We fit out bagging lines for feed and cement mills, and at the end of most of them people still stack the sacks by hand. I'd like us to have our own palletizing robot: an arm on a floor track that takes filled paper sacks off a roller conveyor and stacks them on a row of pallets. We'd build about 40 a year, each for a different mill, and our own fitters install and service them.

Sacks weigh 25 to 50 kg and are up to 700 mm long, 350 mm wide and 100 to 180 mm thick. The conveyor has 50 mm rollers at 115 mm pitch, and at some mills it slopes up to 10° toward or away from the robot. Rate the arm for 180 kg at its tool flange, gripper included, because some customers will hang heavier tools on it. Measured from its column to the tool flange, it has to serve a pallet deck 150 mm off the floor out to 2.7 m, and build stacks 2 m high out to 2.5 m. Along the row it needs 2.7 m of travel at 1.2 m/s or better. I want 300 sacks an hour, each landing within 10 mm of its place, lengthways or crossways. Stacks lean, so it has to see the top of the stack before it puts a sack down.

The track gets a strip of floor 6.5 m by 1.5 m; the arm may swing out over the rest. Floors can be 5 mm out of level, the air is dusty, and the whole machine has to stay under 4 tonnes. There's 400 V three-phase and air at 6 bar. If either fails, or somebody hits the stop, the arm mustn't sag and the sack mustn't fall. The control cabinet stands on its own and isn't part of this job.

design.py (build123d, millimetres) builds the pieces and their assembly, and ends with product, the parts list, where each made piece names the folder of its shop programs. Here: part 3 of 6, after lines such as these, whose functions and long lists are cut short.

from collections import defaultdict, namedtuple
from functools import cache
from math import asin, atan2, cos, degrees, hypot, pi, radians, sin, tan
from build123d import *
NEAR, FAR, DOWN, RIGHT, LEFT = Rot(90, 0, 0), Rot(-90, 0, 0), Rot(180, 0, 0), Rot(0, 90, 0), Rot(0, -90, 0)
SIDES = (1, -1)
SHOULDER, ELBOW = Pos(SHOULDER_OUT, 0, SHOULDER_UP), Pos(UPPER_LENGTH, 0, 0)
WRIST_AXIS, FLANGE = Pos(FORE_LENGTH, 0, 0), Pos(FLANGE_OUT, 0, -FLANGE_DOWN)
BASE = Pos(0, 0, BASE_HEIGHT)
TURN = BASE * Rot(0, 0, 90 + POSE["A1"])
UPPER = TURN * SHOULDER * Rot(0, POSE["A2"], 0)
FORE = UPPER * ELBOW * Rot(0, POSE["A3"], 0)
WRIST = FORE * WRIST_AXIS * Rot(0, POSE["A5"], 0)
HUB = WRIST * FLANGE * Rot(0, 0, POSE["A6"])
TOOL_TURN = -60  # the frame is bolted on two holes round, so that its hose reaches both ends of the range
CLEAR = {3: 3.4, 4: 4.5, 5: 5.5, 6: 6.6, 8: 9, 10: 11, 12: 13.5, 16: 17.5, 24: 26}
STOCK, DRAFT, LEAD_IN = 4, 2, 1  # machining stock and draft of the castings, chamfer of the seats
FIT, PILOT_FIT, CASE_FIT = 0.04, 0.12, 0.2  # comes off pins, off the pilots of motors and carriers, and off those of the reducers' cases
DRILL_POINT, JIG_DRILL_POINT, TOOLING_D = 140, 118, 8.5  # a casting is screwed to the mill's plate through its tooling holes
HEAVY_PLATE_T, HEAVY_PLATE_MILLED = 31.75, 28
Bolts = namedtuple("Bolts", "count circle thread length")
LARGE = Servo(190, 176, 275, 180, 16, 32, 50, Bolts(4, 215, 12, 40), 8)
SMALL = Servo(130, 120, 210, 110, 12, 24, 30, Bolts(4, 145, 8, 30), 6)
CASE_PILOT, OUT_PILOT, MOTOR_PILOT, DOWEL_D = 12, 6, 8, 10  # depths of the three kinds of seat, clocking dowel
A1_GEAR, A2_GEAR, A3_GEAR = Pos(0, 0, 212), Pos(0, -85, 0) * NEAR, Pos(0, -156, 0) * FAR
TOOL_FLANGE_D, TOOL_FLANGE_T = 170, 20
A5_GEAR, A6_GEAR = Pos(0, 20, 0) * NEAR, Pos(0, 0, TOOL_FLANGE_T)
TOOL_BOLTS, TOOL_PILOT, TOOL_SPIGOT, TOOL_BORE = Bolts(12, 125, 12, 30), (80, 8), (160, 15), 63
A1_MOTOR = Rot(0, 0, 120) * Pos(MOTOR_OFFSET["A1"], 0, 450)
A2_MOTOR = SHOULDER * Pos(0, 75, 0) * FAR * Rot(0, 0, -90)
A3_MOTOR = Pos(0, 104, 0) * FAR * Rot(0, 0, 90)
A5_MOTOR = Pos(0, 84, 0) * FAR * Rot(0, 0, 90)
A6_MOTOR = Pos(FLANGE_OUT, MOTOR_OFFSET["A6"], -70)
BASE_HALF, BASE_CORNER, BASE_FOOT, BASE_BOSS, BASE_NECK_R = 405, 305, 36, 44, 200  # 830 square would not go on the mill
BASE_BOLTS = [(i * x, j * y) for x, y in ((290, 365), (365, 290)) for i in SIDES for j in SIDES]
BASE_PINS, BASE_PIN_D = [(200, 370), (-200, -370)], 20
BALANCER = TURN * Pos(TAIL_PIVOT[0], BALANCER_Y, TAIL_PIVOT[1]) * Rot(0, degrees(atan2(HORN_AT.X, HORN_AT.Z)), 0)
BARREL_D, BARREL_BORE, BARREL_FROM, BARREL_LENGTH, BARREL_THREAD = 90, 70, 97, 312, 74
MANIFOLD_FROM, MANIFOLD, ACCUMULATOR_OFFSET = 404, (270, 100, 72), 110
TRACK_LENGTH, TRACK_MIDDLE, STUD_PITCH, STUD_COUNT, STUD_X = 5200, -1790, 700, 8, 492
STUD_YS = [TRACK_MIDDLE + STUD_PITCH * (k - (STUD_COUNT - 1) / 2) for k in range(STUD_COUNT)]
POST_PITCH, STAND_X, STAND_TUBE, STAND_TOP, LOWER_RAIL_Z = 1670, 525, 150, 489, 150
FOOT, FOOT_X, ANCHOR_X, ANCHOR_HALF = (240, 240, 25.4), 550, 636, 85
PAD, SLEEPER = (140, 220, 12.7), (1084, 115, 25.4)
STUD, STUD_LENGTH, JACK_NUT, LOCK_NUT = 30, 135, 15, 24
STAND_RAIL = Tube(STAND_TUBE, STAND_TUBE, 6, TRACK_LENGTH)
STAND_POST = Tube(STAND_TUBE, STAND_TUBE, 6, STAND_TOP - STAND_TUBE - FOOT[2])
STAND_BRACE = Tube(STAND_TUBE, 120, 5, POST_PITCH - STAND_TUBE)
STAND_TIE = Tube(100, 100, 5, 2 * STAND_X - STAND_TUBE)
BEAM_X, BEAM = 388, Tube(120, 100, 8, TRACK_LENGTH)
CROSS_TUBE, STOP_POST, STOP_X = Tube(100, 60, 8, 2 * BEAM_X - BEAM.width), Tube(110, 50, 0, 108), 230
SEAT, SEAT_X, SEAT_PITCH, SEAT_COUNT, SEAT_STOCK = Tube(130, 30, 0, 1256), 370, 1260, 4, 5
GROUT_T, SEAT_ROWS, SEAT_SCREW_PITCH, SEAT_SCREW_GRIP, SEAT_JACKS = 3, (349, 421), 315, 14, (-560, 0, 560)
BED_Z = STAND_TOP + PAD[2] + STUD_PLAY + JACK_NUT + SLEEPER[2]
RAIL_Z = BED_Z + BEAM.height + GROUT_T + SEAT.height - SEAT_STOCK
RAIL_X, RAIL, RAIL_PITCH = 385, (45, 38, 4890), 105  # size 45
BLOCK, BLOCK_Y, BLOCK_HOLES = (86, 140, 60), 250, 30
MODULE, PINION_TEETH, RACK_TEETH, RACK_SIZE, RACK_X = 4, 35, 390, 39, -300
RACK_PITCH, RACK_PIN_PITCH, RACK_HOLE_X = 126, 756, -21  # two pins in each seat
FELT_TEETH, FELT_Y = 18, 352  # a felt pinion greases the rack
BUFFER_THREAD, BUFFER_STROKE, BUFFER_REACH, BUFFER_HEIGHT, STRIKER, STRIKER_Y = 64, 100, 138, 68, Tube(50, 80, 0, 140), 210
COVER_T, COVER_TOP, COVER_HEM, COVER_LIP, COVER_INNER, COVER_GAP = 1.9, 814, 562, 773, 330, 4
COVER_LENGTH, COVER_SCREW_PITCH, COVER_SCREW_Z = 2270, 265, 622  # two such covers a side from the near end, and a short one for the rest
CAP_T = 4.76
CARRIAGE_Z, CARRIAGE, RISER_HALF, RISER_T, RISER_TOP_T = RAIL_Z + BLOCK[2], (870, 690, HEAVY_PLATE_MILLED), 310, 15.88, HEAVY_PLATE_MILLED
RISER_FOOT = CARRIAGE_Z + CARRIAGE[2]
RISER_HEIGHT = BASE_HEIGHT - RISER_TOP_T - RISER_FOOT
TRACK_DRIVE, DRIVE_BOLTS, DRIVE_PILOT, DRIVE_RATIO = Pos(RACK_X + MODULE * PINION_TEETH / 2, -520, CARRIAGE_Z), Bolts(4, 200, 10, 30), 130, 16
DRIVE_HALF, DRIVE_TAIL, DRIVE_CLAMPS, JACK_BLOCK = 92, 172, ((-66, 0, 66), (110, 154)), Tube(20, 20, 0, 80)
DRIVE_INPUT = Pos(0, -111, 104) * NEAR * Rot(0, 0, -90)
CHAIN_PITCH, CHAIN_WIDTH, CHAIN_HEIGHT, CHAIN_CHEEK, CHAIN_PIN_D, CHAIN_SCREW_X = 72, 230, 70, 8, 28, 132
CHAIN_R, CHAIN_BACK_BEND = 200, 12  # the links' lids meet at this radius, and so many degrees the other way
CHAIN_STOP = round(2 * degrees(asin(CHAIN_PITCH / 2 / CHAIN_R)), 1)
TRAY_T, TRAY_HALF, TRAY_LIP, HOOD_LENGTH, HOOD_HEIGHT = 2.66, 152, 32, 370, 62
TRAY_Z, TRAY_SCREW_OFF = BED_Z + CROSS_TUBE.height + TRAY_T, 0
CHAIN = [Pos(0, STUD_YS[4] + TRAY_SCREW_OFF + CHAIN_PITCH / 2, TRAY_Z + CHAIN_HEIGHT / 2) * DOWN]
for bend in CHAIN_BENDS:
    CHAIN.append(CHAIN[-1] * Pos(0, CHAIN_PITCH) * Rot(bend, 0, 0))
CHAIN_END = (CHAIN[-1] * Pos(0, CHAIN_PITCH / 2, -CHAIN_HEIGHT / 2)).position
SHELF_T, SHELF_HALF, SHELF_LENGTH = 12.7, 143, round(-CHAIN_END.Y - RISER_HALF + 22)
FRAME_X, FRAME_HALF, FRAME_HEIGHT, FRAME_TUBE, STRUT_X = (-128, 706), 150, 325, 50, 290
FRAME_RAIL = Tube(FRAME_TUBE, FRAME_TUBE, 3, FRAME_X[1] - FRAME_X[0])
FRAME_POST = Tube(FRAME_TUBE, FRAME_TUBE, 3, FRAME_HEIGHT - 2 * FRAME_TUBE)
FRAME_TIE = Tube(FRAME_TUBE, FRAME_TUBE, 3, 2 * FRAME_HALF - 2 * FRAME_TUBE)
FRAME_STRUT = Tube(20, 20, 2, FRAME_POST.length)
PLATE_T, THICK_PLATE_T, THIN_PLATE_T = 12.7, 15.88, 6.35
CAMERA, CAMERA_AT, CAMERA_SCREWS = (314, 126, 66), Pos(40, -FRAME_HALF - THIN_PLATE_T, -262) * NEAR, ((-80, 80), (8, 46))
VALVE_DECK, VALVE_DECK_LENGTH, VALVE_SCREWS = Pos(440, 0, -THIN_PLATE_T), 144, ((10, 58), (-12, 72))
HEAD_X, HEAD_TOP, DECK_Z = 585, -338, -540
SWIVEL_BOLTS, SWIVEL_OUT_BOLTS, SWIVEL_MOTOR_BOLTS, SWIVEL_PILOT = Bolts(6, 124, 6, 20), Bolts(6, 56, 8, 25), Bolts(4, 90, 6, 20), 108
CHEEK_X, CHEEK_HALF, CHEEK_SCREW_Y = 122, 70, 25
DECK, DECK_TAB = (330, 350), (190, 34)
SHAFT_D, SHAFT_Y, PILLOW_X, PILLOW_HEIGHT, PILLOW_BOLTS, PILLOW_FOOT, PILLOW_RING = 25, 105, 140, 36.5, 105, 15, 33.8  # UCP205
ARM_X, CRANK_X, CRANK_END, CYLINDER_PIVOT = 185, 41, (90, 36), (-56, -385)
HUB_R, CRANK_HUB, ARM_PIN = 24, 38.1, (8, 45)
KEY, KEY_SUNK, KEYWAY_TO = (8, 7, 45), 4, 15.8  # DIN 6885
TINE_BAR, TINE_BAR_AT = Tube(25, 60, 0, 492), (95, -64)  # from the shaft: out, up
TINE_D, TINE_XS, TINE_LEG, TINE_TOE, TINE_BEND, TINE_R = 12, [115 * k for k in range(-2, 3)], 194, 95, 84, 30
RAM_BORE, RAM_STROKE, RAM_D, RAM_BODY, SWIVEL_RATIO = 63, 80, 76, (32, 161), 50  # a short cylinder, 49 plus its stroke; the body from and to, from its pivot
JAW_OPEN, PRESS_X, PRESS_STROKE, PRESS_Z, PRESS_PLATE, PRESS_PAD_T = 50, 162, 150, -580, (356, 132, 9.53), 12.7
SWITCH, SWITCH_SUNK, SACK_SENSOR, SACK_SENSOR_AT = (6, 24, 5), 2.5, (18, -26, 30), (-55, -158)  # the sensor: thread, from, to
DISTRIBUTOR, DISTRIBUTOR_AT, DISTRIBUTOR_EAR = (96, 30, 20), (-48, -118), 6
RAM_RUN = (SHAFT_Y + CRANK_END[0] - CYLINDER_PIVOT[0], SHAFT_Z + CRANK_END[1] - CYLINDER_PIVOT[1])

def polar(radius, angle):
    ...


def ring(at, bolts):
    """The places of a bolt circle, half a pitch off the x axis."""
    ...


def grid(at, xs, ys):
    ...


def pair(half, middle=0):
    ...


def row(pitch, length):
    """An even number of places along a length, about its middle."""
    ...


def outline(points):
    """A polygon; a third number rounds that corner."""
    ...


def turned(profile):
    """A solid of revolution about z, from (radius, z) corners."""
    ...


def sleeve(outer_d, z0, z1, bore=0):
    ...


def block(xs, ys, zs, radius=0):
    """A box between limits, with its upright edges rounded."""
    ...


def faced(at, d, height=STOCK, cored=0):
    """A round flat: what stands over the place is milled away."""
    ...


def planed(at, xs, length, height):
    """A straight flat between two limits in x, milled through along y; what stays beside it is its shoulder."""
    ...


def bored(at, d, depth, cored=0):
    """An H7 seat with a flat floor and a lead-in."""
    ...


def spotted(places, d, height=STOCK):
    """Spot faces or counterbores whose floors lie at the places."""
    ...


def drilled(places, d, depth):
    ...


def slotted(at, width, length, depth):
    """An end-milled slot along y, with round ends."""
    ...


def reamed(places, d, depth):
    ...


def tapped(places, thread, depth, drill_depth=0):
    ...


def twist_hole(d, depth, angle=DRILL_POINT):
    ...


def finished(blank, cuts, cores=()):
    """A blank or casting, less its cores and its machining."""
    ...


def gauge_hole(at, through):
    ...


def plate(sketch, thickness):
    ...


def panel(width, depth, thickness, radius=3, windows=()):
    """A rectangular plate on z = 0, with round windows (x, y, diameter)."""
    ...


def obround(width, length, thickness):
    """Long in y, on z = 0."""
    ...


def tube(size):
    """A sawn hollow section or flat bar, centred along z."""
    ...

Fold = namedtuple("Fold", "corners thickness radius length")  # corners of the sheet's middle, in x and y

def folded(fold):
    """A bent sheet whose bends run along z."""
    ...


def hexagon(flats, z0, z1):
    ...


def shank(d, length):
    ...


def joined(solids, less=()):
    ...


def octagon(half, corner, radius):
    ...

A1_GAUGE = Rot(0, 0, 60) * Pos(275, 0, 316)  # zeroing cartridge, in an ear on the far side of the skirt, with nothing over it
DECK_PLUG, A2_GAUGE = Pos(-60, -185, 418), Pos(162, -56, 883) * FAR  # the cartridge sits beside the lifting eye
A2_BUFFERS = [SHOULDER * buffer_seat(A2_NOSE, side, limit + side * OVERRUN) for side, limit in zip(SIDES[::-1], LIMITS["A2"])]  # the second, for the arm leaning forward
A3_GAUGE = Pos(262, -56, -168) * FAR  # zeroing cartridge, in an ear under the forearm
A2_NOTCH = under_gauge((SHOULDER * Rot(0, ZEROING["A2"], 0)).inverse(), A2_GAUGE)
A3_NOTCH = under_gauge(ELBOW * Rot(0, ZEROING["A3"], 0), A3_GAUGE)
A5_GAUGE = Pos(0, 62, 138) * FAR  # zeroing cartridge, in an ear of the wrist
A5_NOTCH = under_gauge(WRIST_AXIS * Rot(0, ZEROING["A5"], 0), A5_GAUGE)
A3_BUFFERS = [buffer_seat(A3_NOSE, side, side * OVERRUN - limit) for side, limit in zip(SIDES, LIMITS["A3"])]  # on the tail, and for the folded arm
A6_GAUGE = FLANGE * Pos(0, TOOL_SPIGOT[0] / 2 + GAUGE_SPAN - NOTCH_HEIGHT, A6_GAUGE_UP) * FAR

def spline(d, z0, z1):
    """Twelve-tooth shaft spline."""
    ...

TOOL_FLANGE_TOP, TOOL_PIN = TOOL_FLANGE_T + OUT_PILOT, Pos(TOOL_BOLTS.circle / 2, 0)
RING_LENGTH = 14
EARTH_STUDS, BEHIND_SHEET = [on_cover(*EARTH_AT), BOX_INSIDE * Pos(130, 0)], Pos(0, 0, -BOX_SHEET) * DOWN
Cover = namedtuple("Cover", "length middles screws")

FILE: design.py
def covers(start, length, count):
    """Rail covers end to end, each with a row of screws about its middle."""
    half = int(length / 2 / COVER_SCREW_PITCH)
    return Cover(length - COVER_GAP, [start + length * (k + 0.5) for k in range(count)], [COVER_SCREW_PITCH * k for k in range(-half, half + 1)])


def beam_cuts(side):
    ys = [middle + along for cover in (LONG_COVER, SHORT_COVER) for middle in cover.middles for along in cover.screws]
    return tapped([Pos(BEAM.width / 2, COVER_SCREW_Z - BED_Z - BEAM.height / 2, side * (TRACK_MIDDLE - y)) * RIGHT for y in ys], 6, 12)


TRACK_START = TRACK_MIDDLE - TRACK_LENGTH / 2
LONG_COVER, SHORT_COVER = covers(TRACK_START, COVER_LENGTH, 2), covers(TRACK_START + 2 * COVER_LENGTH, TRACK_LENGTH - 2 * COVER_LENGTH, 1)
STUD_PAD_CUTS = tapped([Pos(STUD_X - STAND_X, 0, PAD[2])], STUD, PAD[2] + 4)
BEAM_CUTS, LEFT_BEAM_CUTS = beam_cuts(1), beam_cuts(-1)
CROSS_TUBE_CUTS = tapped([Pos(TRAY_SCREW_OFF, CROSS_TUBE.height / 2, x) * FAR for x in pair(CHAIN_SCREW_X)], 8, 12)
BUFFER_SEAT, BUFFER_BACK = (Pos(0, 0, BUFFER_HEIGHT - STOP_POST.length / 2) * turn * Pos(0, 0, STOP_POST.height / 2) for turn in (NEAR, FAR))
STOP_POST_CUTS = spotted([BUFFER_SEAT * Pos(0, 0, -STOP_POST.height - 1)], BUFFER_THREAD + 1, STOP_POST.height + 1)
SEAT_YS = [TRACK_MIDDLE + y for y in row(SEAT_PITCH, SEAT_COUNT * SEAT_PITCH)]
SEAT_BED = Pos(-SEAT_X, SEAT.height / 2 - SEAT_STOCK) * FAR  # x runs out from the middle of the track
E1_GAUGE = Pos(316, -328, RISER_FOOT)  # zeroing cartridge
E1_NOTCH = SEAT_BED * Pos(E1_GAUGE.position.X, E1_GAUGE.position.Y - SEAT_YS[-1], SEAT_STOCK)
RAIL_FOOT, SEAT_EDGE, RACK_BACK = RAIL_X - RAIL[0] / 2, SEAT_X + SEAT.width / 2 + 5, RACK_SIZE - MODULE - RACK_X
# The rack and the rail beside it lie against the two sides of one rib; the other rail is aligned from that one
RAIL_SEAT_BEDS = planed(SEAT_BED, (RAIL_FOOT - 2, SEAT_EDGE), SEAT_PITCH, SEAT_STOCK)
RACK_SEAT_BEDS = planed(SEAT_BED, (RAIL_FOOT, SEAT_EDGE), SEAT_PITCH, SEAT_STOCK) + planed(SEAT_BED, (RACK_BACK - 50, RACK_BACK), SEAT_PITCH, SEAT_STOCK)
SEAT_FOOT = SEAT_BED * Pos(0, 0, SEAT_STOCK - SEAT.height)
SEAT_SCREWS, SEAT_JACK_FEET = grid(SEAT_FOOT * Pos(0, 0, SEAT_SCREW_GRIP), SEAT_ROWS, row(SEAT_SCREW_PITCH, SEAT_PITCH)), grid(SEAT_FOOT, SEAT_ROWS, SEAT_JACKS)

SEAT_CUTS = (tapped(grid(SEAT_BED, [RAIL_X], row(RAIL_PITCH, SEAT_PITCH)), 12, 29, 30) + spotted(SEAT_SCREWS, 18, SEAT.height - SEAT_SCREW_GRIP) + drilled(SEAT_SCREWS, 12, SEAT_SCREW_GRIP + 1)
             + tapped([at * Pos(0, 0, SEAT.height) for at in SEAT_JACK_FEET], 10, SEAT.height + 3, SEAT.height + 4))
RAIL_SEAT_CUTS = RAIL_SEAT_BEDS + SEAT_CUTS + tapped([E1_NOTCH], 8, 13)
RACK_SEAT_CUTS = (RACK_SEAT_BEDS + SEAT_CUTS + tapped(grid(SEAT_BED, [-RACK_X - RACK_HOLE_X], row(RACK_PITCH, SEAT_PITCH)), 8, 28, 29)
                  + reamed(grid(SEAT_BED, [-RACK_X - RACK_HOLE_X], pair(RACK_PIN_PITCH / 2)), 8, 26))
# The beam's threads for these screws are spotted through the bars, and made with a magnetic drill
ON_BEAM = [Pos(SEAT_X - BEAM_X, BEAM.height / 2 + GROUT_T + SEAT.height / 2, TRACK_MIDDLE - y) for y in SEAT_YS]
BEAM_TOP_CUTS = tapped([seat * at * Pos(0, 0, -SEAT_SCREW_GRIP - GROUT_T) for seat in ON_BEAM for at in SEAT_SCREWS], 10, 12, 13)


def make_stand_rail():
    return tube(STAND_RAIL)


def make_stand_post():
    return tube(STAND_POST)


def make_stand_brace():
    return tube(STAND_BRACE)


def make_stand_tie():
    return tube(STAND_TIE)


def make_stand_cap():
    return panel(STAND_TUBE - 6, STAND_TUBE - 6, CAP_T, 6)


def make_floor_plate():
    return panel(*FOOT, 6, [(ANCHOR_X - FOOT_X, y, 26) for y in pair(ANCHOR_HALF)])


def make_stud_pad():
    return finished(panel(*PAD), STUD_PAD_CUTS)


def make_sleeper():
    return panel(*SLEEPER, 4, [(x, 0, STUD + 3) for x in pair(STUD_X)])


def make_beam(side_cuts):
    return finished(tube(BEAM), side_cuts + BEAM_TOP_CUTS)


def make_cross_tube():
    return finished(tube(CROSS_TUBE), CROSS_TUBE_CUTS)


def make_stop_post():
    return finished(tube(STOP_POST), STOP_POST_CUTS)


BUFFER_BODY = (-172, 20)


def make_track_buffer():
    """A hydraulic shock absorber with a threaded body, drawn at rest and in one piece"""
    cap = BUFFER_BODY[1] + BUFFER_STROKE
    return joined([sleeve(BUFFER_THREAD, *BUFFER_BODY), sleeve(20, 0, cap), turned([(0, cap), (24, cap), (24, BUFFER_REACH, 3), (0, BUFFER_REACH)])])


def make_rail_seat():
    return finished(tube(SEAT), RAIL_SEAT_CUTS)


def make_rack_seat():
    return finished(tube(SEAT), RACK_SEAT_CUTS)


def make_grout():
    """It lies on the flat of a beam and round the screws, which are waxed."""
    flat, top = BEAM.width / 2 - 1.5 * BEAM.wall, BEAM.height / 2
    strip = block((-flat, SEAT_X - BEAM_X + SEAT.width / 2), (top, top + GROUT_T), pair(SEAT_COUNT * SEAT_PITCH / 2 - 2))
    return joined([strip], [seat * at * sleeve(10.5, -30, 1) for seat in ON_BEAM for at in SEAT_SCREWS + SEAT_JACK_FEET])


COVER_X = BEAM_X + BEAM.width / 2 + COVER_T / 2
CABLE_HOOD = Fold([(-CHAIN_WIDTH / 2, 0), (-CHAIN_WIDTH / 2, HOOD_HEIGHT), (CHAIN_WIDTH / 2, HOOD_HEIGHT), (CHAIN_WIDTH / 2, 0)], TRAY_T, 3, HOOD_LENGTH)


def cover_fold(cover):
    return Fold([(COVER_X, COVER_HEM), (COVER_X, COVER_TOP), (COVER_INNER, COVER_TOP), (COVER_INNER, COVER_LIP)], COVER_T, 3, cover.length)


def cover_screws(cover):
    return [Pos(COVER_X + COVER_T / 2, COVER_SCREW_Z, along) * RIGHT for along in cover.screws]


def cover_cuts(cover):
    return drilled(cover_screws(cover), CLEAR[6], 3)


def make_rail_cover(cover):
    return finished(folded(cover_fold(cover)), cover_cuts(cover))


def make_beam_cap():
    return panel(round(COVER_X - COVER_INNER + COVER_T), COVER_TOP - COVER_HEM + 10, CAP_T)


def tray_fold(span):
    return Fold([(-TRAY_HALF, TRAY_LIP), (-TRAY_HALF, -TRAY_T / 2), (TRAY_HALF, -TRAY_T / 2), (TRAY_HALF, TRAY_LIP)], TRAY_T, 3, span[1] - span[0])


def tray_cuts(span):
    return drilled([Pos(x, 0, sum(span) / 2 - y - TRAY_SCREW_OFF) * FAR for x in pair(CHAIN_SCREW_X) for y in STUD_YS if span[0] < y < span[1]], CLEAR[8], 4)


def make_chain_tray(span):
    return finished(folded(tray_fold(span)), tray_cuts(span))


def make_cable_hood():
    return folded(CABLE_HOOD)


# ======== Guides, rack and track drive

RACK_LENGTH = RACK_TEETH * pi * MODULE
RAIL_SCREWS, RACK_SCREWS = grid(Pos(0, 0, 21), [0], row(RAIL_PITCH, RAIL[2])), grid(Pos(0, 0, 29), [RACK_HOLE_X], row(RACK_PITCH, RACK_LENGTH))
RACK_PINS = grid(Pos(0, -TRACK_MIDDLE, RACK_SIZE), [RACK_HOLE_X], [y for middle in SEAT_YS for y in pair(RACK_PIN_PITCH / 2, middle)])
BLOCK_CUTS = tapped(grid(Pos(0, 0, BLOCK[2]), pair(BLOCK_HOLES), pair(BLOCK_HOLES)), 10, 20, 21)
TRACK_GEARBOX_CUTS = tapped(ring(DRIVE_INPUT, LARGE.bolts), 12, 28, 29)
PINION_DROP, PINION_HUB, END_WASHER_T = CARRIAGE_Z - RAIL_Z - 1, 47, 6
SHAFT_END = Pos(0, 0, -PINION_DROP) * DOWN
TRACK_OUTPUT_CUTS = tapped([SHAFT_END], 16, 36)  # DIN 332 centre hole


def rail_bar(length, play=0):
    half, height = RAIL[0] / 2 + play, RAIL[1] + play
    right = [(half, -play), (half, 16), (half - 6, 22), (half - 6, 26), (half, 31), (half, height - 2), (half - 2, height)]
    with BuildPart() as bar:
        extrude(Plane.XZ * outline(right + [(-x, z) for x, z in reversed(right)]), amount=length / 2, both=True)
    return bar.part


def make_guide_rail():
    return finished(rail_bar(RAIL[2]), spotted(RAIL_SCREWS, 20, 17) + drilled(RAIL_SCREWS, 14, 22))


def make_guide_block():
    width, length, height = BLOCK
    return finished(joined([block(pair(width / 2), pair(length / 2 - 20), (9.5, height)), block(pair(width / 2 - 2), pair(length / 2), (9.5, height - 3))], [rail_bar(2 * length, 0.05)]), BLOCK_CUTS)


def make_rack():
    """Its pitch line is the y axis, and its teeth point to +x."""
    pitch, lean, back = pi * MODULE, tan(radians(20)), MODULE - RACK_SIZE
    flank = [(x, pitch / 4 - 0.1 - x * lean) for x in (MODULE, -1.25 * MODULE)]
    tooth, half = [(x, -y) for x, y in reversed(flank)] + flank, RACK_LENGTH / 2
    edge = [(x, y + pitch * (k + 0.5) - half) for k in range(RACK_TEETH) for x, y in tooth]
    with BuildPart() as rack:
        extrude(Face(Wire.make_polygon([*edge, (back, edge[-1][1]), (back, edge[0][1])])), amount=RACK_SIZE, dir=(0, 0, 1))
    return finished(rack.part, spotted(RACK_SCREWS, 15, 10) + drilled(RACK_SCREWS, CLEAR[8], 30) + drilled(RACK_PINS, 8, RACK_SIZE + 1))


def drive_key():
    return block((14, 23), pair(6), (-PINION_DROP, PINION_HUB - 2 - PINION_DROP))


def spur_wheel(teeth, width):
    pitch_r = MODULE * teeth / 2
    base_r = pitch_r * cos(radians(20))

    def involute(radius):
        roll = ((radius / base_r) ** 2 - 1) ** 0.5
        return degrees(roll - atan2(roll, 1))

    flank = [(r, 90 / teeth + involute(pitch_r) - involute(max(r, base_r))) for r in (pitch_r + MODULE * k for k in (-1.25, -0.6, 0, 0.5, 1))]
    tooth = [(r, -a) for r, a in flank] + flank[::-1]
    return plate(outline([polar(r, a + 360 * k / teeth) for k in range(teeth) for r, a in tooth]), width)


def make_track_pinion():
    return joined([Pos(0, 0, -PINION_DROP) * spur_wheel(PINION_TEETH, RACK_SIZE), sleeve(80, -PINION_DROP, PINION_HUB - PINION_DROP)],
                  [sleeve(40 - FIT, -PINION_DROP, 0), drive_key(), Pos(0, 0, 10) * drive_key()])


FELT_SPAN = (-52, -20)  # under the carriage plate


def make_felt_pinion():
    return joined([Pos(0, 0, FELT_SPAN[0]) * spur_wheel(FELT_TEETH, FELT_SPAN[1] - FELT_SPAN[0])], [sleeve(12.1, *FELT_SPAN)])


def make_felt_axle():
    """Grease comes down its bore, and out into the felt."""
    low, high = FELT_SPAN
    return joined([DOWN * shank(10, 12), hexagon(17, high + 0.2, 0), sleeve(12, low - 1, 0), sleeve(24, low - 3, low - 0.1)],
                  [sleeve(4, low + 12, 12), Pos(0, 0, (low + high) / 2) * RIGHT * sleeve(3, -7, 7)])


def make_lubricator():
    return joined([shank(10, 10), hexagon(17, 0, 10), turned([(0, 10), (10, 10), (24, 26, 6), (24, 90, 4), (0, 90)])], [sleeve(4, -10, 20)])


def make_track_gearbox():
    body = [block(pair(85), pair(85), (0, 15), 12), shank(DRIVE_PILOT - PILOT_FIT, 10), turned([(0, 0), (75, 0), (75, 172, 12), (0, 172)]),
            DRIVE_INPUT * sleeve(110, -60, 0), DRIVE_INPUT * block(pair(LARGE.flange / 2), pair(LARGE.flange / 2), (-28, 0), 10)]
    rooms = [sleeve(55.1, -20, 30), sleeve(124, 24, 150), DRIVE_INPUT * sleeve(50, -60, 0), DRIVE_INPUT * sleeve(LARGE.pilot, -MOTOR_PILOT - 2, 0)]
    return finished(joined(body, rooms + [at * sleeve(CLEAR[10], 0, 15) for at in ring(Pos(), DRIVE_BOLTS)]), TRACK_GEARBOX_CUTS)


def make_track_output():
    return finished(joined([sleeve(40, -PINION_DROP, 0), sleeve(55, PINION_HUB - PINION_DROP, 25), sleeve(120, 24.1, 81.7), drive_key()]), TRACK_OUTPUT_CUTS)


# ======== Carriage

BLOCK_PLACES = grid(Pos(), pair(RAIL_X), pair(BLOCK_Y))
# The seats of blocks and drive, and the riser's top, are milled after welding; only the jack block is welded on later
CARRIAGE_PLATE, PLATE_STOCK = Pos(0, 0, RISER_FOOT - HEAVY_PLATE_T), HEAVY_PLATE_T - HEAVY_PLATE_MILLED
ON_CARRIAGE, UNDER_CARRIAGE = Pos(0, 0, HEAVY_PLATE_T), Pos(0, 0, PLATE_STOCK) * DOWN
BLOCK_SCREWS = [at for middle in BLOCK_PLACES for at in grid(middle * ON_CARRIAGE, pair(BLOCK_HOLES), pair(BLOCK_HOLES))]
DRIVE_X, DRIVE_Y, _ = TRACK_DRIVE.position
DRIVE_TAB, FELT_TAB, BLOCK_SIDE = (-100, DRIVE_Y + 90), (-210, FELT_Y + 24), RAIL_X - BLOCK[0] / 2
DRIVE_CLAMP_HOLES, FELT_SEAT = grid(ON_CARRIAGE * Pos(DRIVE_X, DRIVE_Y), *DRIVE_CLAMPS), Pos(RACK_X + MODULE * FELT_TEETH / 2, FELT_Y)
CARRIAGE_SEATS = (planed(UNDER_CARRIAGE, (-SEAT_EDGE, -BLOCK_SIDE), CARRIAGE[1] + 20, PLATE_STOCK) + planed(UNDER_CARRIAGE, (BLOCK_SIDE - 3, SEAT_EDGE), CARRIAGE[1] + 20, PLATE_STOCK)
                  + planed(Pos(DRIVE_X, 0) * Rot(0, 0, 90) * UNDER_CARRIAGE, (DRIVE_TAB[1] - 1, -CARRIAGE[1] / 2 - 1), 2 * (DRIVE_TAB[0] + 30 - DRIVE_X), PLATE_STOCK))
CARRIAGE_CUTS = (drilled(BLOCK_SCREWS, CLEAR[10], 33) + drilled(DRIVE_CLAMP_HOLES, 16, 33) + tapped([FELT_SEAT * ON_CARRIAGE], 10, 35)
                 + gauge_hole(CARRIAGE_PLATE.inverse() * E1_GAUGE, 33))
CARRIAGE_TOOLING = drilled(grid(ON_CARRIAGE, (-90, 270), pair(260)), TOOLING_D, 33)
ON_DRIVE_PLATE = Pos(0, 0, THICK_PLATE_T)
DRIVE_PLATE_SEAT = bored(ON_DRIVE_PLATE, DRIVE_PILOT, 12, DRIVE_PILOT - 2 * STOCK)
DRIVE_PLATE_CUTS = tapped(ring(ON_DRIVE_PLATE, DRIVE_BOLTS), 10, 19) + tapped(grid(ON_DRIVE_PLATE, *DRIVE_CLAMPS), 12, 20)
JACK_GAP, JACK_SCREW = 8, 40
JACK_PLACE = TRACK_DRIVE * Pos(DRIVE_HALF + JACK_GAP + JACK_BLOCK.width / 2, sum(DRIVE_CLAMPS[1]) / 2, -JACK_BLOCK.height / 2) * NEAR
JACK_HOLES = [Pos(JACK_BLOCK.width / 2, 0, z) * RIGHT for z in pair(26)]
JACK_BLOCK_CUTS = tapped(JACK_HOLES, 8, JACK_BLOCK.width + 3)
RISER_TOP_SEAT = faced(Pos(0, 0, RISER_TOP_T), 1030, PLATE_STOCK) + reamed([Pos(x, y, RISER_TOP_T) for x, y in BASE_PINS], BASE_PIN_D, 20)
RISER_TOP_CUTS = tapped([Pos(x, y, RISER_TOP_T) for x, y in BASE_BOLTS], 24, 35)
RISER_TOOLING, RISER_TOOLING_HEADS = (drilled(grid(ON_CARRIAGE, pair(250), pair(250)), d, depth) for d, depth in ((TOOLING_D, 33), (14, 12)))
SHELF, SHELF_CLAMP = Pos(0, -RISER_HALF - SHELF_LENGTH / 2, CHAIN_END.Z - SHELF_T), Pos(-112, 140 - SHELF_LENGTH / 2, SHELF_T)
SHELF_CUTS = tapped(grid(Pos(0, CHAIN_END.Y - SHELF.position.Y, SHELF_T), pair(CHAIN_SCREW_X), [0]), 8, 16) + tapped([SHELF_CLAMP], 10, 16)


def carriage_blank():
    x, y, left = CARRIAGE[0] / 2, CARRIAGE[1] / 2, DRIVE_X - DRIVE_HALF
    with BuildSketch() as face:
        add(outline([(x, -y, 10), (x, y, 10), (FELT_TAB[0], y, 10), (*FELT_TAB, 15), (left, FELT_TAB[1], 15), (left, y, 10), (-x, y, 10),
                     (-x, -y, 10), (left, -y, 10), (left, DRIVE_TAB[1], 15), (*DRIVE_TAB, 10), (DRIVE_TAB[0], -y, 20)]))
        Circle(200, mode=Mode.SUBTRACT)
    return plate(face.sketch, HEAVY_PLATE_T)


def make_carriage_plate():
    return finished(carriage_blank(), CARRIAGE_SEATS + CARRIAGE_CUTS + CARRIAGE_TOOLING)


def make_striker():
    return tube(STRIKER)


def make_jack_block():
    return finished(tube(JACK_BLOCK), JACK_BLOCK_CUTS)


def drive_plate_blank():
    with BuildSketch() as face:
        with Locations((0, (DRIVE_TAIL - DRIVE_HALF) / 2)):
            RectangleRounded(2 * DRIVE_HALF, DRIVE_TAIL + DRIVE_HALF, 10)
        Circle(DRIVE_PILOT / 2 - STOCK, mode=Mode.SUBTRACT)
    return plate(face.sketch, THICK_PLATE_T)


def make_drive_plate():
    return finished(drive_plate_blank(), DRIVE_PLATE_SEAT + DRIVE_PLATE_CUTS)


def make_riser_face():
    return panel(2 * RISER_HALF, RISER_HEIGHT, RISER_T, 1, [(228, RISER_HEIGHT / 2 - 72, 46)])


def make_riser_side():
    return panel(2 * RISER_HALF - 2 * RISER_T, RISER_HEIGHT, RISER_T, 1)


def riser_top_blank():
    with BuildSketch() as face:
        add(octagon(BASE_HALF, BASE_CORNER, 70))  # no wider than the base, to go on the mill
        Circle(200, mode=Mode.SUBTRACT)
    return plate(face.sketch, HEAVY_PLATE_T)


def make_riser_top():
    return finished(riser_top_blank(), RISER_TOP_SEAT + RISER_TOP_CUTS + RISER_TOOLING, [cut.at * twist_hole(cut.d, cut.depth, JIG_DRILL_POINT) for cut in RISER_TOOLING_HEADS])


def shelf_blank():
    return panel(2 * SHELF_HALF, SHELF_LENGTH, SHELF_T)


def make_chain_shelf():
    return finished(shelf_blank(), SHELF_CUTS)


def make_shelf_gusset():
    return plate(outline([(0, 0), (0, -190), (25, -190), (SHELF_LENGTH - 70, -20), (SHELF_LENGTH - 70, 0)]), SHELF_T)


# ======== Energy chain. A link runs along y from pivot to pivot, and folds toward -z


def make_chain_link():
    half, radius = CHAIN_WIDTH / 2, CHAIN_HEIGHT / 2
    seam, room = half - CHAIN_CHEEK, half - 2 * CHAIN_CHEEK
    inner, outer = (radius * tan(radians(angle / 2)) for angle in (CHAIN_STOP, CHAIN_BACK_BEND))
    with BuildPart() as link:
        with BuildSketch(Plane.YZ):
            with Locations((CHAIN_PITCH / 2, 0)):
                SlotCenterToCenter(CHAIN_PITCH, CHAIN_HEIGHT - 1)
        extrude(amount=half)
        add([block((0, room), (-50, 120), pair(radius - 6)), block((0, seam), (-50, outer), pair(50)), block((0, room), (CHAIN_PITCH - outer, 120), pair(50)),
             block((0, seam), (0, inner), (-50, 0)), block((0, room), (CHAIN_PITCH - inner, 120), (-50, 0)), block((room - 0.3, seam), (0, 26), pair(50)),
             block((seam - 0.3, half), (CHAIN_PITCH - 26, 120), pair(50)), RIGHT * sleeve(CHAIN_HEIGHT, room - 0.3, seam), RIGHT * sleeve(CHAIN_PIN_D, seam, half),
             Pos(0, CHAIN_PITCH) * RIGHT * sleeve(CHAIN_HEIGHT, seam - 0.3, half), Pos(0, CHAIN_PITCH) * RIGHT * sleeve(CHAIN_PIN_D + 0.3, room, half)], mode=Mode.SUBTRACT)
        mirror(about=Plane.YZ)
    return link.part


CHAIN_WAYS = [(-38, 21), (34, 38)]  # where the tool's and the motors' cables lie across the chain, and the holes that grip them
CHAIN_END_SCREWS = grid(Pos(0, CHAIN_PITCH / 2), pair(CHAIN_SCREW_X), [0])


def make_chain_end():
    middle, height = CHAIN_PITCH / 2, pair(CHAIN_HEIGHT / 2)
    ears = [block((side * (CHAIN_WIDTH / 2 - 2), side * (CHAIN_SCREW_X + 12)), (middle - 18, middle + 1), height) for side in SIDES]
    ears += [at * sleeve(22, *height) for at in CHAIN_END_SCREWS]
    comb = block(pair(CHAIN_WIDTH / 2 - 2 * CHAIN_CHEEK - 1), pair(8, middle), pair(CHAIN_HEIGHT / 2 - 2))
    relief = block(pair(CHAIN_WIDTH / 2 - 2 * CHAIN_CHEEK), (CHAIN_PITCH - 14, CHAIN_PITCH), (-50, 0))  # lets the bracket pivot
    return joined([make_chain_link(), comb, *ears], [relief] + [at * sleeve(CLEAR[8], -50, 50) for at in CHAIN_END_SCREWS] + [Pos(x, middle) * NEAR * sleeve(d, -9, 9) for x, d in CHAIN_WAYS])


def make_chain_pin():
    return sleeve(CHAIN_PIN_D, CHAIN_WIDTH / 2 - 2 * CHAIN_CHEEK, CHAIN_WIDTH / 2 + 1)


# ======== Offset frame

SWIVEL_SEAT = Pos(0, 0, PLATE_T - FRAME_HEIGHT)
SWIVEL_MOTOR = Pos(0, 0, -181)
SWIVEL_PLATE_X = pair(FRAME_X[1] - FRAME_TUBE - HEAD_X)
FLANGE_BLANK_T, FLANGE_FACE = 19.05, Pos(0, 0, THICK_PLATE_T)  # faced, bored and reamed after welding
FLANGE_PLATE_SEAT = (faced(FLANGE_FACE, TOOL_FLANGE_D + 6, FLANGE_BLANK_T - THICK_PLATE_T, TOOL_BORE) + bored(FLANGE_FACE, TOOL_PILOT[0], RING_LENGTH / 2, TOOL_BORE)
                     + reamed([FLANGE_FACE * Rot(0, 0, -TOOL_TURN) * TOOL_PIN], DOWEL_D, 10))
FLANGE_PLATE_CUTS, FLANGE_TOOLING = drilled(ring(FLANGE_FACE, TOOL_BOLTS), CLEAR[12], 17), drilled(grid(Pos(0, 0, FLANGE_BLANK_T), pair(55), pair(85)), TOOLING_D, 20)
SWIVEL_PLATE_CUTS = tapped(ring(Pos(0, 0, PLATE_T), SWIVEL_BOLTS), 6, 15)
FRAME_CLAMP = Pos(-45, -76, THIN_PLATE_T)
VALVE_DECK_CUTS = tapped(grid(Pos(0, 0, THIN_PLATE_T), *VALVE_SCREWS), 5, 9) + tapped([FRAME_CLAMP], 10, 10)
CAMERA_CUTS = tapped([at * DOWN for at in grid(Pos(), *CAMERA_SCREWS)], 6, 12)
CLAMP_PAD_CUTS = tapped([Pos(0, 0, PLATE_T)], 10, 16)
CLAMP_PADS = [Pos(150, FRAME_HALF, -25) * FAR, Pos(-100, FRAME_HALF, -235) * FAR, *(Pos(x, y, -FRAME_HEIGHT) * DOWN for x, y in zip((250, 110), pair(FRAME_HALF - 25)))]
SWIVEL_GEARBOX_CUTS = tapped(ring(SWIVEL_MOTOR, SWIVEL_MOTOR_BOLTS), 6, 14)
SWIVEL_OUTPUT_CUTS = tapped(ring(Pos(0, 0, HEAD_TOP) * DOWN, SWIVEL_OUT_BOLTS), 8, 14)
SWIVEL_SOCKETS = [SWIVEL_MOTOR * Pos(-52, y, 84) * LEFT for y in pair(13)]
SWIVEL_SHAFT_END, SWIVEL_LENGTH = Pos(0, 0, -34) * DOWN, 160
SWIVEL_ROTOR_CUTS, SUN_SCREW = tapped([SWIVEL_SHAFT_END], 5, 13), SWIVEL_SHAFT_END * Pos(0, 0, 15)
CAMERA_SOCKET = Pos(-CAMERA[0] / 2, 30, 30) * LEFT
VALVE_BLOCK = VALVE_DECK * Pos(sum(VALVE_SCREWS[0]) / 2, sum(VALVE_SCREWS[1]) / 2, THIN_PLATE_T)
VALVE_OUTLETS = grid(Pos(0, 0, 52), pair(10), (-27, -9, 9, 27))
VALVE_INLET, VALVE_INPUTS, VALVE_SOCKET = Pos(0, -43, 44), Pos(0, 43, 44), Pos(30, 0, 26) * RIGHT


def make_frame_rail():
    return tube(FRAME_RAIL)


def make_frame_post():
    return tube(FRAME_POST)


def make_frame_tie():
    return tube(FRAME_TIE)


def make_frame_strut():
    return tube(FRAME_STRUT)


def make_tube_plug():
    bore = FRAME_TUBE / 2 - FRAME_RAIL.wall
    return joined([block(pair(FRAME_TUBE / 2), pair(FRAME_TUBE / 2), (0, 3), 4.5), block(pair(bore), pair(bore), (-12, 0), 2)], [block(pair(bore - 2), pair(bore - 2), (-12, 0))])


def flange_plate_blank():
    return panel(-2 * (FRAME_X[0] + FRAME_TUBE), FRAME_TIE.length, FLANGE_BLANK_T, 3, [(0, 0, TOOL_BORE)])


def make_flange_plate():
    return finished(flange_plate_blank(), FLANGE_PLATE_SEAT + FLANGE_PLATE_CUTS + FLANGE_TOOLING)


def swivel_plate_blank():
    return panel(2 * SWIVEL_PLATE_X[1], FRAME_TIE.length, PLATE_T, 3, [(0, 0, SWIVEL_PILOT)])


def make_swivel_plate():
    return finished(swivel_plate_blank(), SWIVEL_PLATE_CUTS)


def valve_deck_blank():
    return panel(VALVE_DECK_LENGTH, FRAME_TIE.length, THIN_PLATE_T)


def make_valve_deck():
    return finished(valve_deck_blank(), VALVE_DECK_CUTS)


def make_camera_plate():
    return panel(CAMERA[0] - 20, CAMERA[1] - 10, THIN_PLATE_T, 4, [(x, y, CLEAR[6]) for x in CAMERA_SCREWS[0] for y in CAMERA_SCREWS[1]])


def clamp_pad_blank():
    return panel(32, 32, PLATE_T)


def make_clamp_pad():
    return finished(clamp_pad_blank(), CLAMP_PAD_CUTS)


def make_camera():
    """Looks down at the stack through the windows on either side of its notch."""
    x, y, depth = CAMERA[0] / 2, CAMERA[1] / 2, CAMERA[2]
    shell = plate(outline([(-x, -y, 8), (-85, -y), (10, 36 - y), (105, -y), (x, -y, 8), (x, y, 8), (-x, y, 8)]), depth)
    return finished(joined([shell], [Pos(u, -y, depth / 2) * FAR * sleeve(36, 0, 3) for u in (-120, 130)]), CAMERA_CUTS)


def make_valve_block():
    slices = [block(pair(18), pair(8, y), (8, 46), 2) for y in (-27, -9, 9, 27)]
    return joined([block(pair(30), pair(50), (0, 8), 4), block(pair(16), pair(50), (8, 44)), block((0, 30), pair(16), (8, 42)), *slices, *(at * sleeve(11, -8, 0) for at in VALVE_OUTLETS)],
                  [at * sleeve(CLEAR[5], 0, 8) for at in grid(Pos(), pair(24), pair(42))])


def make_swivel_gearbox():
    seat, top = SWIVEL_SEAT.position.Z, SWIVEL_MOTOR.position.Z
    body = [sleeve(138, seat, seat + 10), sleeve(SWIVEL_PILOT - 0.4, HEAD_TOP + 6, top - 34), block(pair(41), pair(41), (top - 34, top), 6)]
    rooms = [sleeve(80.1, HEAD_TOP, top - 60), sleeve(30, top - 60, top), sleeve(70, top - 4, top), *(at * sleeve(CLEAR[6], 0, 10) for at in ring(SWIVEL_SEAT, SWIVEL_BOLTS))]
    return finished(joined(body, rooms), SWIVEL_GEARBOX_CUTS)


def make_swivel_output():
    return finished(joined([sleeve(80, HEAD_TOP, SWIVEL_MOTOR.position.Z - 60.1), Pos(0, 0, HEAD_TOP) * shank(29.6, 6)]), SWIVEL_OUTPUT_CUTS)


def make_swivel_sun():
    return joined([sleeve(28, -59.8, -9)], [spline(18, -34, -9), sleeve(CLEAR[5], -60, -9), SUN_SCREW * sleeve(10, 0, 12)])


def make_swivel_motor():
    body = [block(pair(40), pair(40), (0, 8), 5), plate(octagon(40, 15, 4), SWIVEL_LENGTH), shank(70 - FIT, 3), block((-52, 0), pair(25), (68, 100), 3)]
    return joined(body, [sleeve(19.1, -3, SWIVEL_LENGTH - 8), sleeve(44, 14, 96), sleeve(64, 104, 132), *(at * sleeve(CLEAR[6], 0, 8) for at in ring(Pos(), SWIVEL_MOTOR_BOLTS))])


def make_swivel_brake():
    return joined([sleeve(64, 114, 132, 20), sleeve(48, 110, 114, 20), sleeve(58, 106, 110, 20)])


def make_swivel_rotor():
    return finished(joined([spline(18 - FIT, -34, -8), sleeve(19, -8, SWIVEL_LENGTH - 10), sleeve(42, 14.1, 95.9)]), SWIVEL_ROTOR_CUTS)


# ======== Head

CHEEK_HEIGHT = HEAD_TOP - PLATE_T - DECK_Z
CHEEK_SCREWS = grid(Pos(), pair(CHEEK_X), pair(CHEEK_SCREW_Y))
LUG_GRIP, LUG_HOLES = 6.2, pair(14, 11)
LUG_SCREWS = [Pos(-side * CRANK_X, side * (CYLINDER_PIVOT[0] + y), LUG_GRIP) for side in SIDES for y in LUG_HOLES]
PILLOW_SCREWS = grid(Pos(), pair(PILLOW_X), [side * y for side in SIDES for y in pair(PILLOW_BOLTS / 2, SHAFT_Y)])
PRESS_BOLTS, PRESS_BODY = Bolts(4, 46, 6, 25), PRESS_STROKE + 44  # ISO 21287, bore 32
PRESS_SCREWS = [at for x in pair(PRESS_X) for at in ring(Pos(x, 0), PRESS_BOLTS)]
ON_PLATE = Pos(0, 0, PLATE_T)
HEAD_CLAMP = Pos(-CHEEK_HALF, -20, THICK_PLATE_T / 2) * LEFT
HEAD_PLATE_CUTS = drilled([ON_PLATE * at for at in ring(Pos(), SWIVEL_OUT_BOLTS) + CHEEK_SCREWS], CLEAR[8], 14) + spotted(LUG_SCREWS, 15, PLATE_T - LUG_GRIP) + drilled(LUG_SCREWS, CLEAR[6], 8)
CHEEK_CUTS = tapped([Pos(y, side * CHEEK_HEIGHT / 2, THICK_PLATE_T / 2) * turn for y in pair(CHEEK_SCREW_Y) for side, turn in ((1, FAR), (-1, NEAR))], 8, 20) + tapped([HEAD_CLAMP], 10, 14)
DISTRIBUTOR_SCREWS = grid(Pos(), pair(DISTRIBUTOR[0] / 2 + 5), [0])
DISTRIBUTOR_PORTS, DISTRIBUTOR_TRUNK = grid(Pos(0, 0, DISTRIBUTOR[2]), (-38, -20, -2, 16), pair(7.5)), Pos(37, 0, DISTRIBUTOR[2])
DECK_CUTS = (drilled([ON_PLATE * at for at in CHEEK_SCREWS], CLEAR[8], 14) + drilled([ON_PLATE * at for at in PRESS_SCREWS], CLEAR[6], 14)
             + tapped([ON_PLATE * at for at in PILLOW_SCREWS], 10, 16) + tapped([ON_PLATE * Pos(*DISTRIBUTOR_AT) * at for at in DISTRIBUTOR_SCREWS], 4, 15)
             + drilled([ON_PLATE * Pos(*SACK_SENSOR_AT)], SACK_SENSOR[0] + 0.5, 14))
LUG_DROP = HEAD_TOP - PLATE_T - CYLINDER_PIVOT[1]
LUG_CUTS = reamed([ON_PLATE], 10, 14) + tapped([Pos(x, LUG_DROP, PLATE_T / 2) * FAR for x in LUG_HOLES], 6, 13)
ON_HUB, CRANK_WEB = Pos(0, 0, CRANK_HUB), (CRANK_HUB - PLATE_T) / 2
CRANK_CUTS = ([cut for at in (ON_HUB * Pos(0, 0, -CRANK_WEB), Pos(0, 0, CRANK_WEB) * DOWN) for cut in planed(at, (HUB_R - 2, CRANK_END[0] + 20), 130, CRANK_WEB)]
              + reamed([ON_HUB], SHAFT_D, CRANK_HUB + 1) + reamed([ON_HUB * Pos(*CRANK_END, -CRANK_WEB)], 10, PLATE_T + 1))
CRANK_SET_CUTS = tapped([Pos(0, -HUB_R, CRANK_HUB / 2) * NEAR], 6, HUB_R - SHAFT_D / 2 + 2, HUB_R - SHAFT_D / 2 + 3)
BAR_SCREW_ZS = pair(16)
SWING_ARM_CUTS = (reamed([Pos(0, 0, THICK_PLATE_T)], SHAFT_D, 17) + drilled([Pos(0, HUB_R, THICK_PLATE_T / 2) * FAR], ARM_PIN[0], 2 * HUB_R + 1)
                  + tapped([Pos(TINE_BAR_AT[0] + TINE_BAR.width / 2, TINE_BAR_AT[1] + z, THICK_PLATE_T / 2) * LEFT for z in BAR_SCREW_ZS], 6, 13))
SHAFT_LENGTH, KEY_SEAT = 2 * ARM_X + 30, Pos(SHAFT_D / 2, 0, -CRANK_X) * RIGHT * Rot(0, 0, 90)
SHAFT_CUTS, KEYWAY = drilled([Pos(0, SHAFT_D / 2, x) * FAR for x in pair(ARM_X)], ARM_PIN[0], SHAFT_D + 1), slotted(KEY_SEAT, KEY[0], KEY[2], KEY_SUNK)
TINE_BAR_SCREWS = [Pos(-TINE_BAR.width / 2, z, x) * LEFT for x in pair(ARM_X) for z in BAR_SCREW_ZS]
TINE_SEATS = [Pos(0, -TINE_BAR.height / 2, x) * NEAR for x in TINE_XS]

TINE_BAR_CUTS = drilled(TINE_BAR_SCREWS, CLEAR[6], TINE_BAR.width + 1) + drilled(TINE_SEATS, TINE_D + 0.5, TINE_BAR.height + 1)
TINE_THREAD, TINE_IN = 84, 74  # each tine goes through its bar, and is set between two nuts
PRESS_CYLINDER_CUTS, PRESS_ROD_CUTS = tapped(ring(DOWN, PRESS_BOLTS), 6, 16), tapped([Pos(0, 0, PRESS_Z - DECK_Z) * DOWN], 8, 13)
PRESS_PORTS = [Pos(0, -36, z) * NEAR for z in (14, PRESS_BODY - 14)]
RAM_END, RAM_PISTON = RAM_BODY[1] - 17, 18  # the cylinder's two ends are the jaw's stops
# A pilot-operated check valve on each port keeps the air in if a hose fails
RAM_PORTS = [Pos(-RAM_D / 2 - 14, 0, z) * turn * Pos(0, 0, 18) for z, turn in ((RAM_BODY[0] + 10, FAR), (RAM_BODY[1] - 10, NEAR))]
# The switches are clamped in a slot of the cylinder, over the magnet of its piston
RAM_SWITCHES = [Pos(0, RAM_D / 2 - SWITCH_SUNK, RAM_END - RAM_PISTON / 2 - back) * FAR for back in (RAM_STROKE, 0)]
PRESS_HALF, PRESS_SLOT_X, PRESS_BORE_ENDS = 22, 10, (18, PRESS_BODY - 12)  # the slot runs from end to end, beside the ports
PRESS_PISTON = PRESS_BORE_ENDS[1] - PRESS_BORE_ENDS[0] - PRESS_STROKE
PRESS_SWITCHES = [Pos(PRESS_SLOT_X, SWITCH_SUNK - PRESS_HALF, PRESS_BORE_ENDS[1] - PRESS_PISTON / 2 - down) * NEAR for down in (0, PRESS_STROKE)]
PILLOW_RING_CUTS = tapped([Pos(PILLOW_RING / 2, 0, 18.5) * RIGHT], 6, 6, 7)
FORK_CUTS = tapped([Pos(-PLATE_T / 2 - 0.15, 0) * RIGHT], 8, 10)


def head_plate_blank():
    return panel(2 * CHEEK_X + 30, 2 * CHEEK_HALF, PLATE_T, 6, [(0, 0, 30)])


def make_head_plate():
    return finished(head_plate_blank(), HEAD_PLATE_CUTS)


def head_cheek_blank():
    return panel(2 * CHEEK_HALF, CHEEK_HEIGHT, THICK_PLATE_T, 2, [(0, 0, 90)])


def make_head_cheek():
    return finished(head_cheek_blank(), CHEEK_CUTS)


def head_deck_blank():
    with BuildSketch() as face:
        RectangleRounded(*DECK, 8)
        RectangleRounded(2 * DECK_TAB[0], 2 * DECK_TAB[1], 6)
        with Locations([(-side * CRANK_X, side * DECK[1] / 2) for side in SIDES]):  # ways for the cranks
            RectangleRounded(30, 190, 8, mode=Mode.SUBTRACT)
        with GridLocations(2 * PRESS_X, 1, 2, 1):
            Circle(8, mode=Mode.SUBTRACT)
    return plate(face.sketch, PLATE_T)


def make_head_deck():
    return finished(head_deck_blank(), DECK_CUTS)


def cylinder_lug_blank():
    return plate(outline([(-13, LUG_DROP), (-13, -13, 11), (9, -13, 11), (33, 14, 4), (33, LUG_DROP)]), PLATE_T)


def make_cylinder_lug():
    return finished(cylinder_lug_blank(), LUG_CUTS)


def crank_blank():
    x, y = CRANK_END
    return plate(outline([(-HUB_R, -HUB_R, 22), (18, -HUB_R, 20), (x + 16, y - 8, 9), (x + 6, y + 14, 9), (18, HUB_R, 20), (-HUB_R, HUB_R, 22)]), CRANK_HUB)


def make_crank():
    return finished(crank_blank(), CRANK_CUTS + CRANK_SET_CUTS, [block((0, KEYWAY_TO), pair(KEY[0] / 2), (0, CRANK_HUB))])


def swing_arm_blank():
    out, foot = TINE_BAR_AT[0] + TINE_BAR.width / 2, TINE_BAR_AT[1] - TINE_BAR.height / 2
    return plate(outline([(-HUB_R, -HUB_R, 18), (out, -HUB_R, 8), (out, foot), (out + 24, foot, 6), (out + 30, HUB_R - 8, 30), (18, HUB_R, 20), (-HUB_R, HUB_R, 18)]), THICK_PLATE_T)


def make_swing_arm():
    return finished(swing_arm_blank(), SWING_ARM_CUTS)


def make_tine_shaft():
    return finished(sleeve(SHAFT_D, -SHAFT_LENGTH / 2, SHAFT_LENGTH / 2), SHAFT_CUTS + KEYWAY)


def make_shaft_key():
    return obround(KEY[0], KEY[2] - 0.2, KEY[1])


def make_tine_bar():
    return finished(tube(TINE_BAR), TINE_BAR_CUTS)


def make_tine():
    """From its threaded end along +z; the toe bends toward -x."""
    with BuildPart() as tine:
        with BuildLine(Plane.XZ) as path:
            leg = Line((0, 0), (0, TINE_LEG))
            knee = JernArc(leg @ 1, leg % 1, TINE_R, TINE_BEND)
            Line(knee @ 1, knee @ 1 + (knee % 1) * TINE_TOE)
        with BuildSketch():
            Circle(TINE_D / 2)
        sweep(path=path.wire())
        chamfer([face.edge() for face in tine.faces().filter_by(GeomType.PLANE)], 1)
    return tine.part


def make_press_plate():
    return panel(*PRESS_PLATE, 12, [(x, 0, CLEAR[8]) for x in pair(PRESS_X)])


def make_press_pad():
    return panel(2 * PRESS_X - 24, PRESS_PLATE[1], PRESS_PAD_T, 12)


def make_pillow_block():
    """UCP205, hanging from its foot on z = 0; the shaft runs along x."""
    middle = Pos(0, 0, -PILLOW_HEIGHT) * RIGHT
    return joined([block(pair(19), pair(70), (-PILLOW_FOOT, 0), 10), block(pair(13), pair(33), (-PILLOW_HEIGHT, 0)), middle * sleeve(69, -13, 13)],
                  [middle * sleeve(PILLOW_RING + 0.1, -20, 20), *(at * sleeve(CLEAR[10], -PILLOW_FOOT, 0) for at in grid(Pos(), [0], pair(PILLOW_BOLTS / 2)))])


def make_pillow_ring():
    return finished(sleeve(PILLOW_RING, -13, 24, SHAFT_D), PILLOW_RING_CUTS)


def make_set_screw(thread, length):
    return joined([shank(thread, length)], [hexagon(thread / 2, -0.4 * length, 0)])


def fork(reach):
    """A clevis across x, for a shoulder screw that goes into its -x cheek."""
    gap = PLATE_T / 2 + 0.15
    return finished(joined([RIGHT * sleeve(22, -15, 15), block(pair(15), pair(11), (0, reach))], [block(pair(gap), pair(30), pair(abs(reach) - 4)), RIGHT * sleeve(10, 0, 15)]), FORK_CUTS)


def make_swing_cylinder():
    valves = [solid for at in RAM_PORTS for solid in (at * sleeve(12, -18, 0), Pos(0, 0, at.position.Z) * LEFT * sleeve(17, 0, RAM_D / 2 + 24))]
    return joined([fork(RAM_BODY[0]), turned([(0, RAM_BODY[0]), *((RAM_D / 2, z, 3) for z in RAM_BODY), (0, RAM_BODY[1])]), *valves],
                  [sleeve(RAM_BORE, RAM_END - RAM_PISTON - RAM_STROKE, RAM_END), sleeve(16.1, RAM_END, RAM_BODY[1]), block(pair(SWITCH[0] / 2), (RAM_D / 2 - SWITCH_SUNK, RAM_D), RAM_BODY)])


def make_swing_rod():
    piston = RAM_END - hypot(*RAM_RUN)
    return joined([fork(-28), sleeve(16, piston, -28), sleeve(RAM_BORE - 0.1, piston - RAM_PISTON, piston)])


def make_press_cylinder():
    caps = [block(pair(23.5), pair(23.5), (z, z + 28), 5) for z in (0, PRESS_BODY - 28)]
    body = joined([*caps, block(pair(PRESS_HALF), pair(PRESS_HALF), (28, PRESS_BODY - 28), 8), *(at * sleeve(12, -14, 0) for at in PRESS_PORTS)],
                  [sleeve(32, *PRESS_BORE_ENDS), sleeve(12.1, 0, PRESS_BORE_ENDS[0]), block(pair(SWITCH[0] / 2, PRESS_SLOT_X), (-30, SWITCH_SUNK - PRESS_HALF), (0, PRESS_BODY))])
    return finished(body, PRESS_CYLINDER_CUTS)


def make_press_rod():
    top = PRESS_BORE_ENDS[1]
    return finished(joined([sleeve(12, PRESS_Z - DECK_Z, top), sleeve(31.9, top - PRESS_PISTON, top)]), PRESS_ROD_CUTS)


def make_cylinder_switch():
    """Its lead leaves from the top."""
    return block(pair(SWITCH[0] / 2), pair(SWITCH[1] / 2), (0, SWITCH[2]), 1)


def make_sack_sensor():
    thread, low, high = SACK_SENSOR
    return joined([sleeve(thread, low, high)], [sleeve(thread - 4, low, low + 1)])


def make_distributor():
    """Eight M8 sockets, of which the last is capped, and an M12 for the trunk cable."""
    length, width, height = DISTRIBUTOR
    body = [block(pair(length / 2), pair(width / 2), (0, height), 3), block(pair(length / 2 + 10), pair(7), (0, DISTRIBUTOR_EAR), 4), DISTRIBUTOR_PORTS[-1] * sleeve(10, 0, 4)]
    return joined(body, [at * sleeve(CLEAR[4], 0, DISTRIBUTOR_EAR) for at in DISTRIBUTOR_SCREWS])


# ======== Where the copies stand

ACROSS, HALF_TURN = Plane.YZ.location, Rot(0, 0, 180)


def each(first, *others):
    """Every place of the first list, followed by every place of the next."""
    return [a * b for a in first for b in each(*others)] if others else first


def both_sides(x, ys, z, turn=Pos()):
    return [Pos(side * x, y, z) * Rot(0, 0, 90 - 90 * side) * turn for side in SIDES for y in ys]


def spun(at, angle):
    return at * Rot(0, 0, angle)


def per_jaw(part, count=1):
    return [f"{side} {part}" for side in ("near", "far") for _ in range(count)]


TRACK_ENDS = [Pos(0, TRACK_MIDDLE) * turn * Pos(0, -TRACK_LENGTH / 2) * NEAR for turn in (Pos(), HALF_TURN)]
SEAT_PLACES = both_sides(SEAT_X, SEAT_YS, RAIL_Z + SEAT_STOCK - SEAT.height / 2, NEAR)
BEAM_PLACES = both_sides(BEAM_X, [TRACK_MIDDLE], BED_Z + BEAM.height / 2, NEAR)
STOP_PLACES = [Pos(STOP_X, y, BED_Z + CROSS_TUBE.height + STOP_POST.length / 2) * turn for y, turn in ((STUD_YS[2], HALF_TURN), (STUD_YS[-1], Pos()))]
RAIL_PLACES, RACK_PLACE = grid(Pos(0, TRACK_MIDDLE, RAIL_Z), pair(RAIL_X), [0]), Pos(RACK_X, TRACK_MIDDLE, RAIL_Z)
LONG_COVERS, SHORT_COVERS = (both_sides(0, cover.middles, 0, NEAR) for cover in (LONG_COVER, SHORT_COVER))
RISER_WALLS = [Rot(0, 0, 90 * k) * Pos(0, RISER_T - RISER_HALF, RISER_FOOT + RISER_HEIGHT / 2) * NEAR for k in range(4)]
PINION_TURN, FELT_TURN = (degrees(2 / (MODULE * teeth)) for teeth in (PINION_TEETH, FELT_TEETH))  # for each millimetre of travel
PINION_PLACE = spun(TRACK_DRIVE, 180 + PINION_TURN * (TRACK_DRIVE.position.Y - TRACK_MIDDLE))
FELT_AXLE = CARRIAGE_PLATE * FELT_SEAT
LINKS = ["track", *(f"link {k}" for k in range(1, len(CHAIN) - 1)), "carriage"]

GEARS = {"A1": TURN * A1_GEAR, "A2": UPPER * A2_GEAR, "A3": FORE * A3_GEAR, "A5": FORE * WRIST_AXIS * A5_GEAR, "A6": WRIST * FLANGE * A6_GEAR}
CARRIERS = {"A1": BASE * A1_GEAR, "A2": TURN * SHOULDER * A2_GEAR, "A3": UPPER * ELBOW * A3_GEAR, "A5": WRIST * A5_GEAR, "A6": HUB * A6_GEAR}
MOTORS = {"E1": TRACK_DRIVE * DRIVE_INPUT, "A1": TURN * A1_MOTOR, "A2": TURN * A2_MOTOR, "A3": FORE * A3_MOTOR, "A5": WRIST * A5_MOTOR, "A6": WRIST * A6_MOTOR}
MOTOR_ON = {"E1": "carriage", "A1": "turntable", "A2": "turntable", "A3": "forearm", "A5": "wrist", "A6": "wrist"}
MOTOR_HOUSINGS = {"E1": "Track motor housing-1", "A1": "Large motor housing-1", "A2": "Large motor housing-2", "A3": "Large motor housing-3", "A5": "A5 motor housing-1", "A6": "A6 motor housing-1"}
LARGE_AXES, SMALL_AXES = ["E1", "A1", "A2", "A3"], ["A5", "A6"]
SERVOS = {axis: LARGE if axis in LARGE_AXES else SMALL for axis in MOTORS}
LARGE_AT, SMALL_AT, LARGE_ON = [MOTORS[a] for a in LARGE_AXES], [MOTORS[a] for a in SMALL_AXES], [MOTOR_ON[a] for a in LARGE_AXES]

EARTHS = each([BASE], EARTH_STUDS) + [Pos(CHAIN_SCREW_X, STUD_YS[5] + TRAY_SCREW_OFF, BED_Z + CROSS_TUBE.height)]
CARTRIDGES = [E1_GAUGE, TURN * A1_GAUGE, TURN * A2_GAUGE, FORE * A3_GAUGE, WRIST * A5_GAUGE, WRIST * A6_GAUGE]
NOTCH_STUDS = [SEAT_PLACES[SEAT_COUNT - 1] * E1_NOTCH, UPPER * A2_NOTCH, UPPER * A3_NOTCH, FORE * A5_NOTCH]
AXIS_BUFFERS = each([TURN], A2_BUFFERS) + each([FORE], A3_BUFFERS)

BARREL_PLACE, MANIFOLD_PLACE = BALANCER * Pos(0, 0, BARREL_FROM), BALANCER * Pos(0, 0, MANIFOLD_FROM)
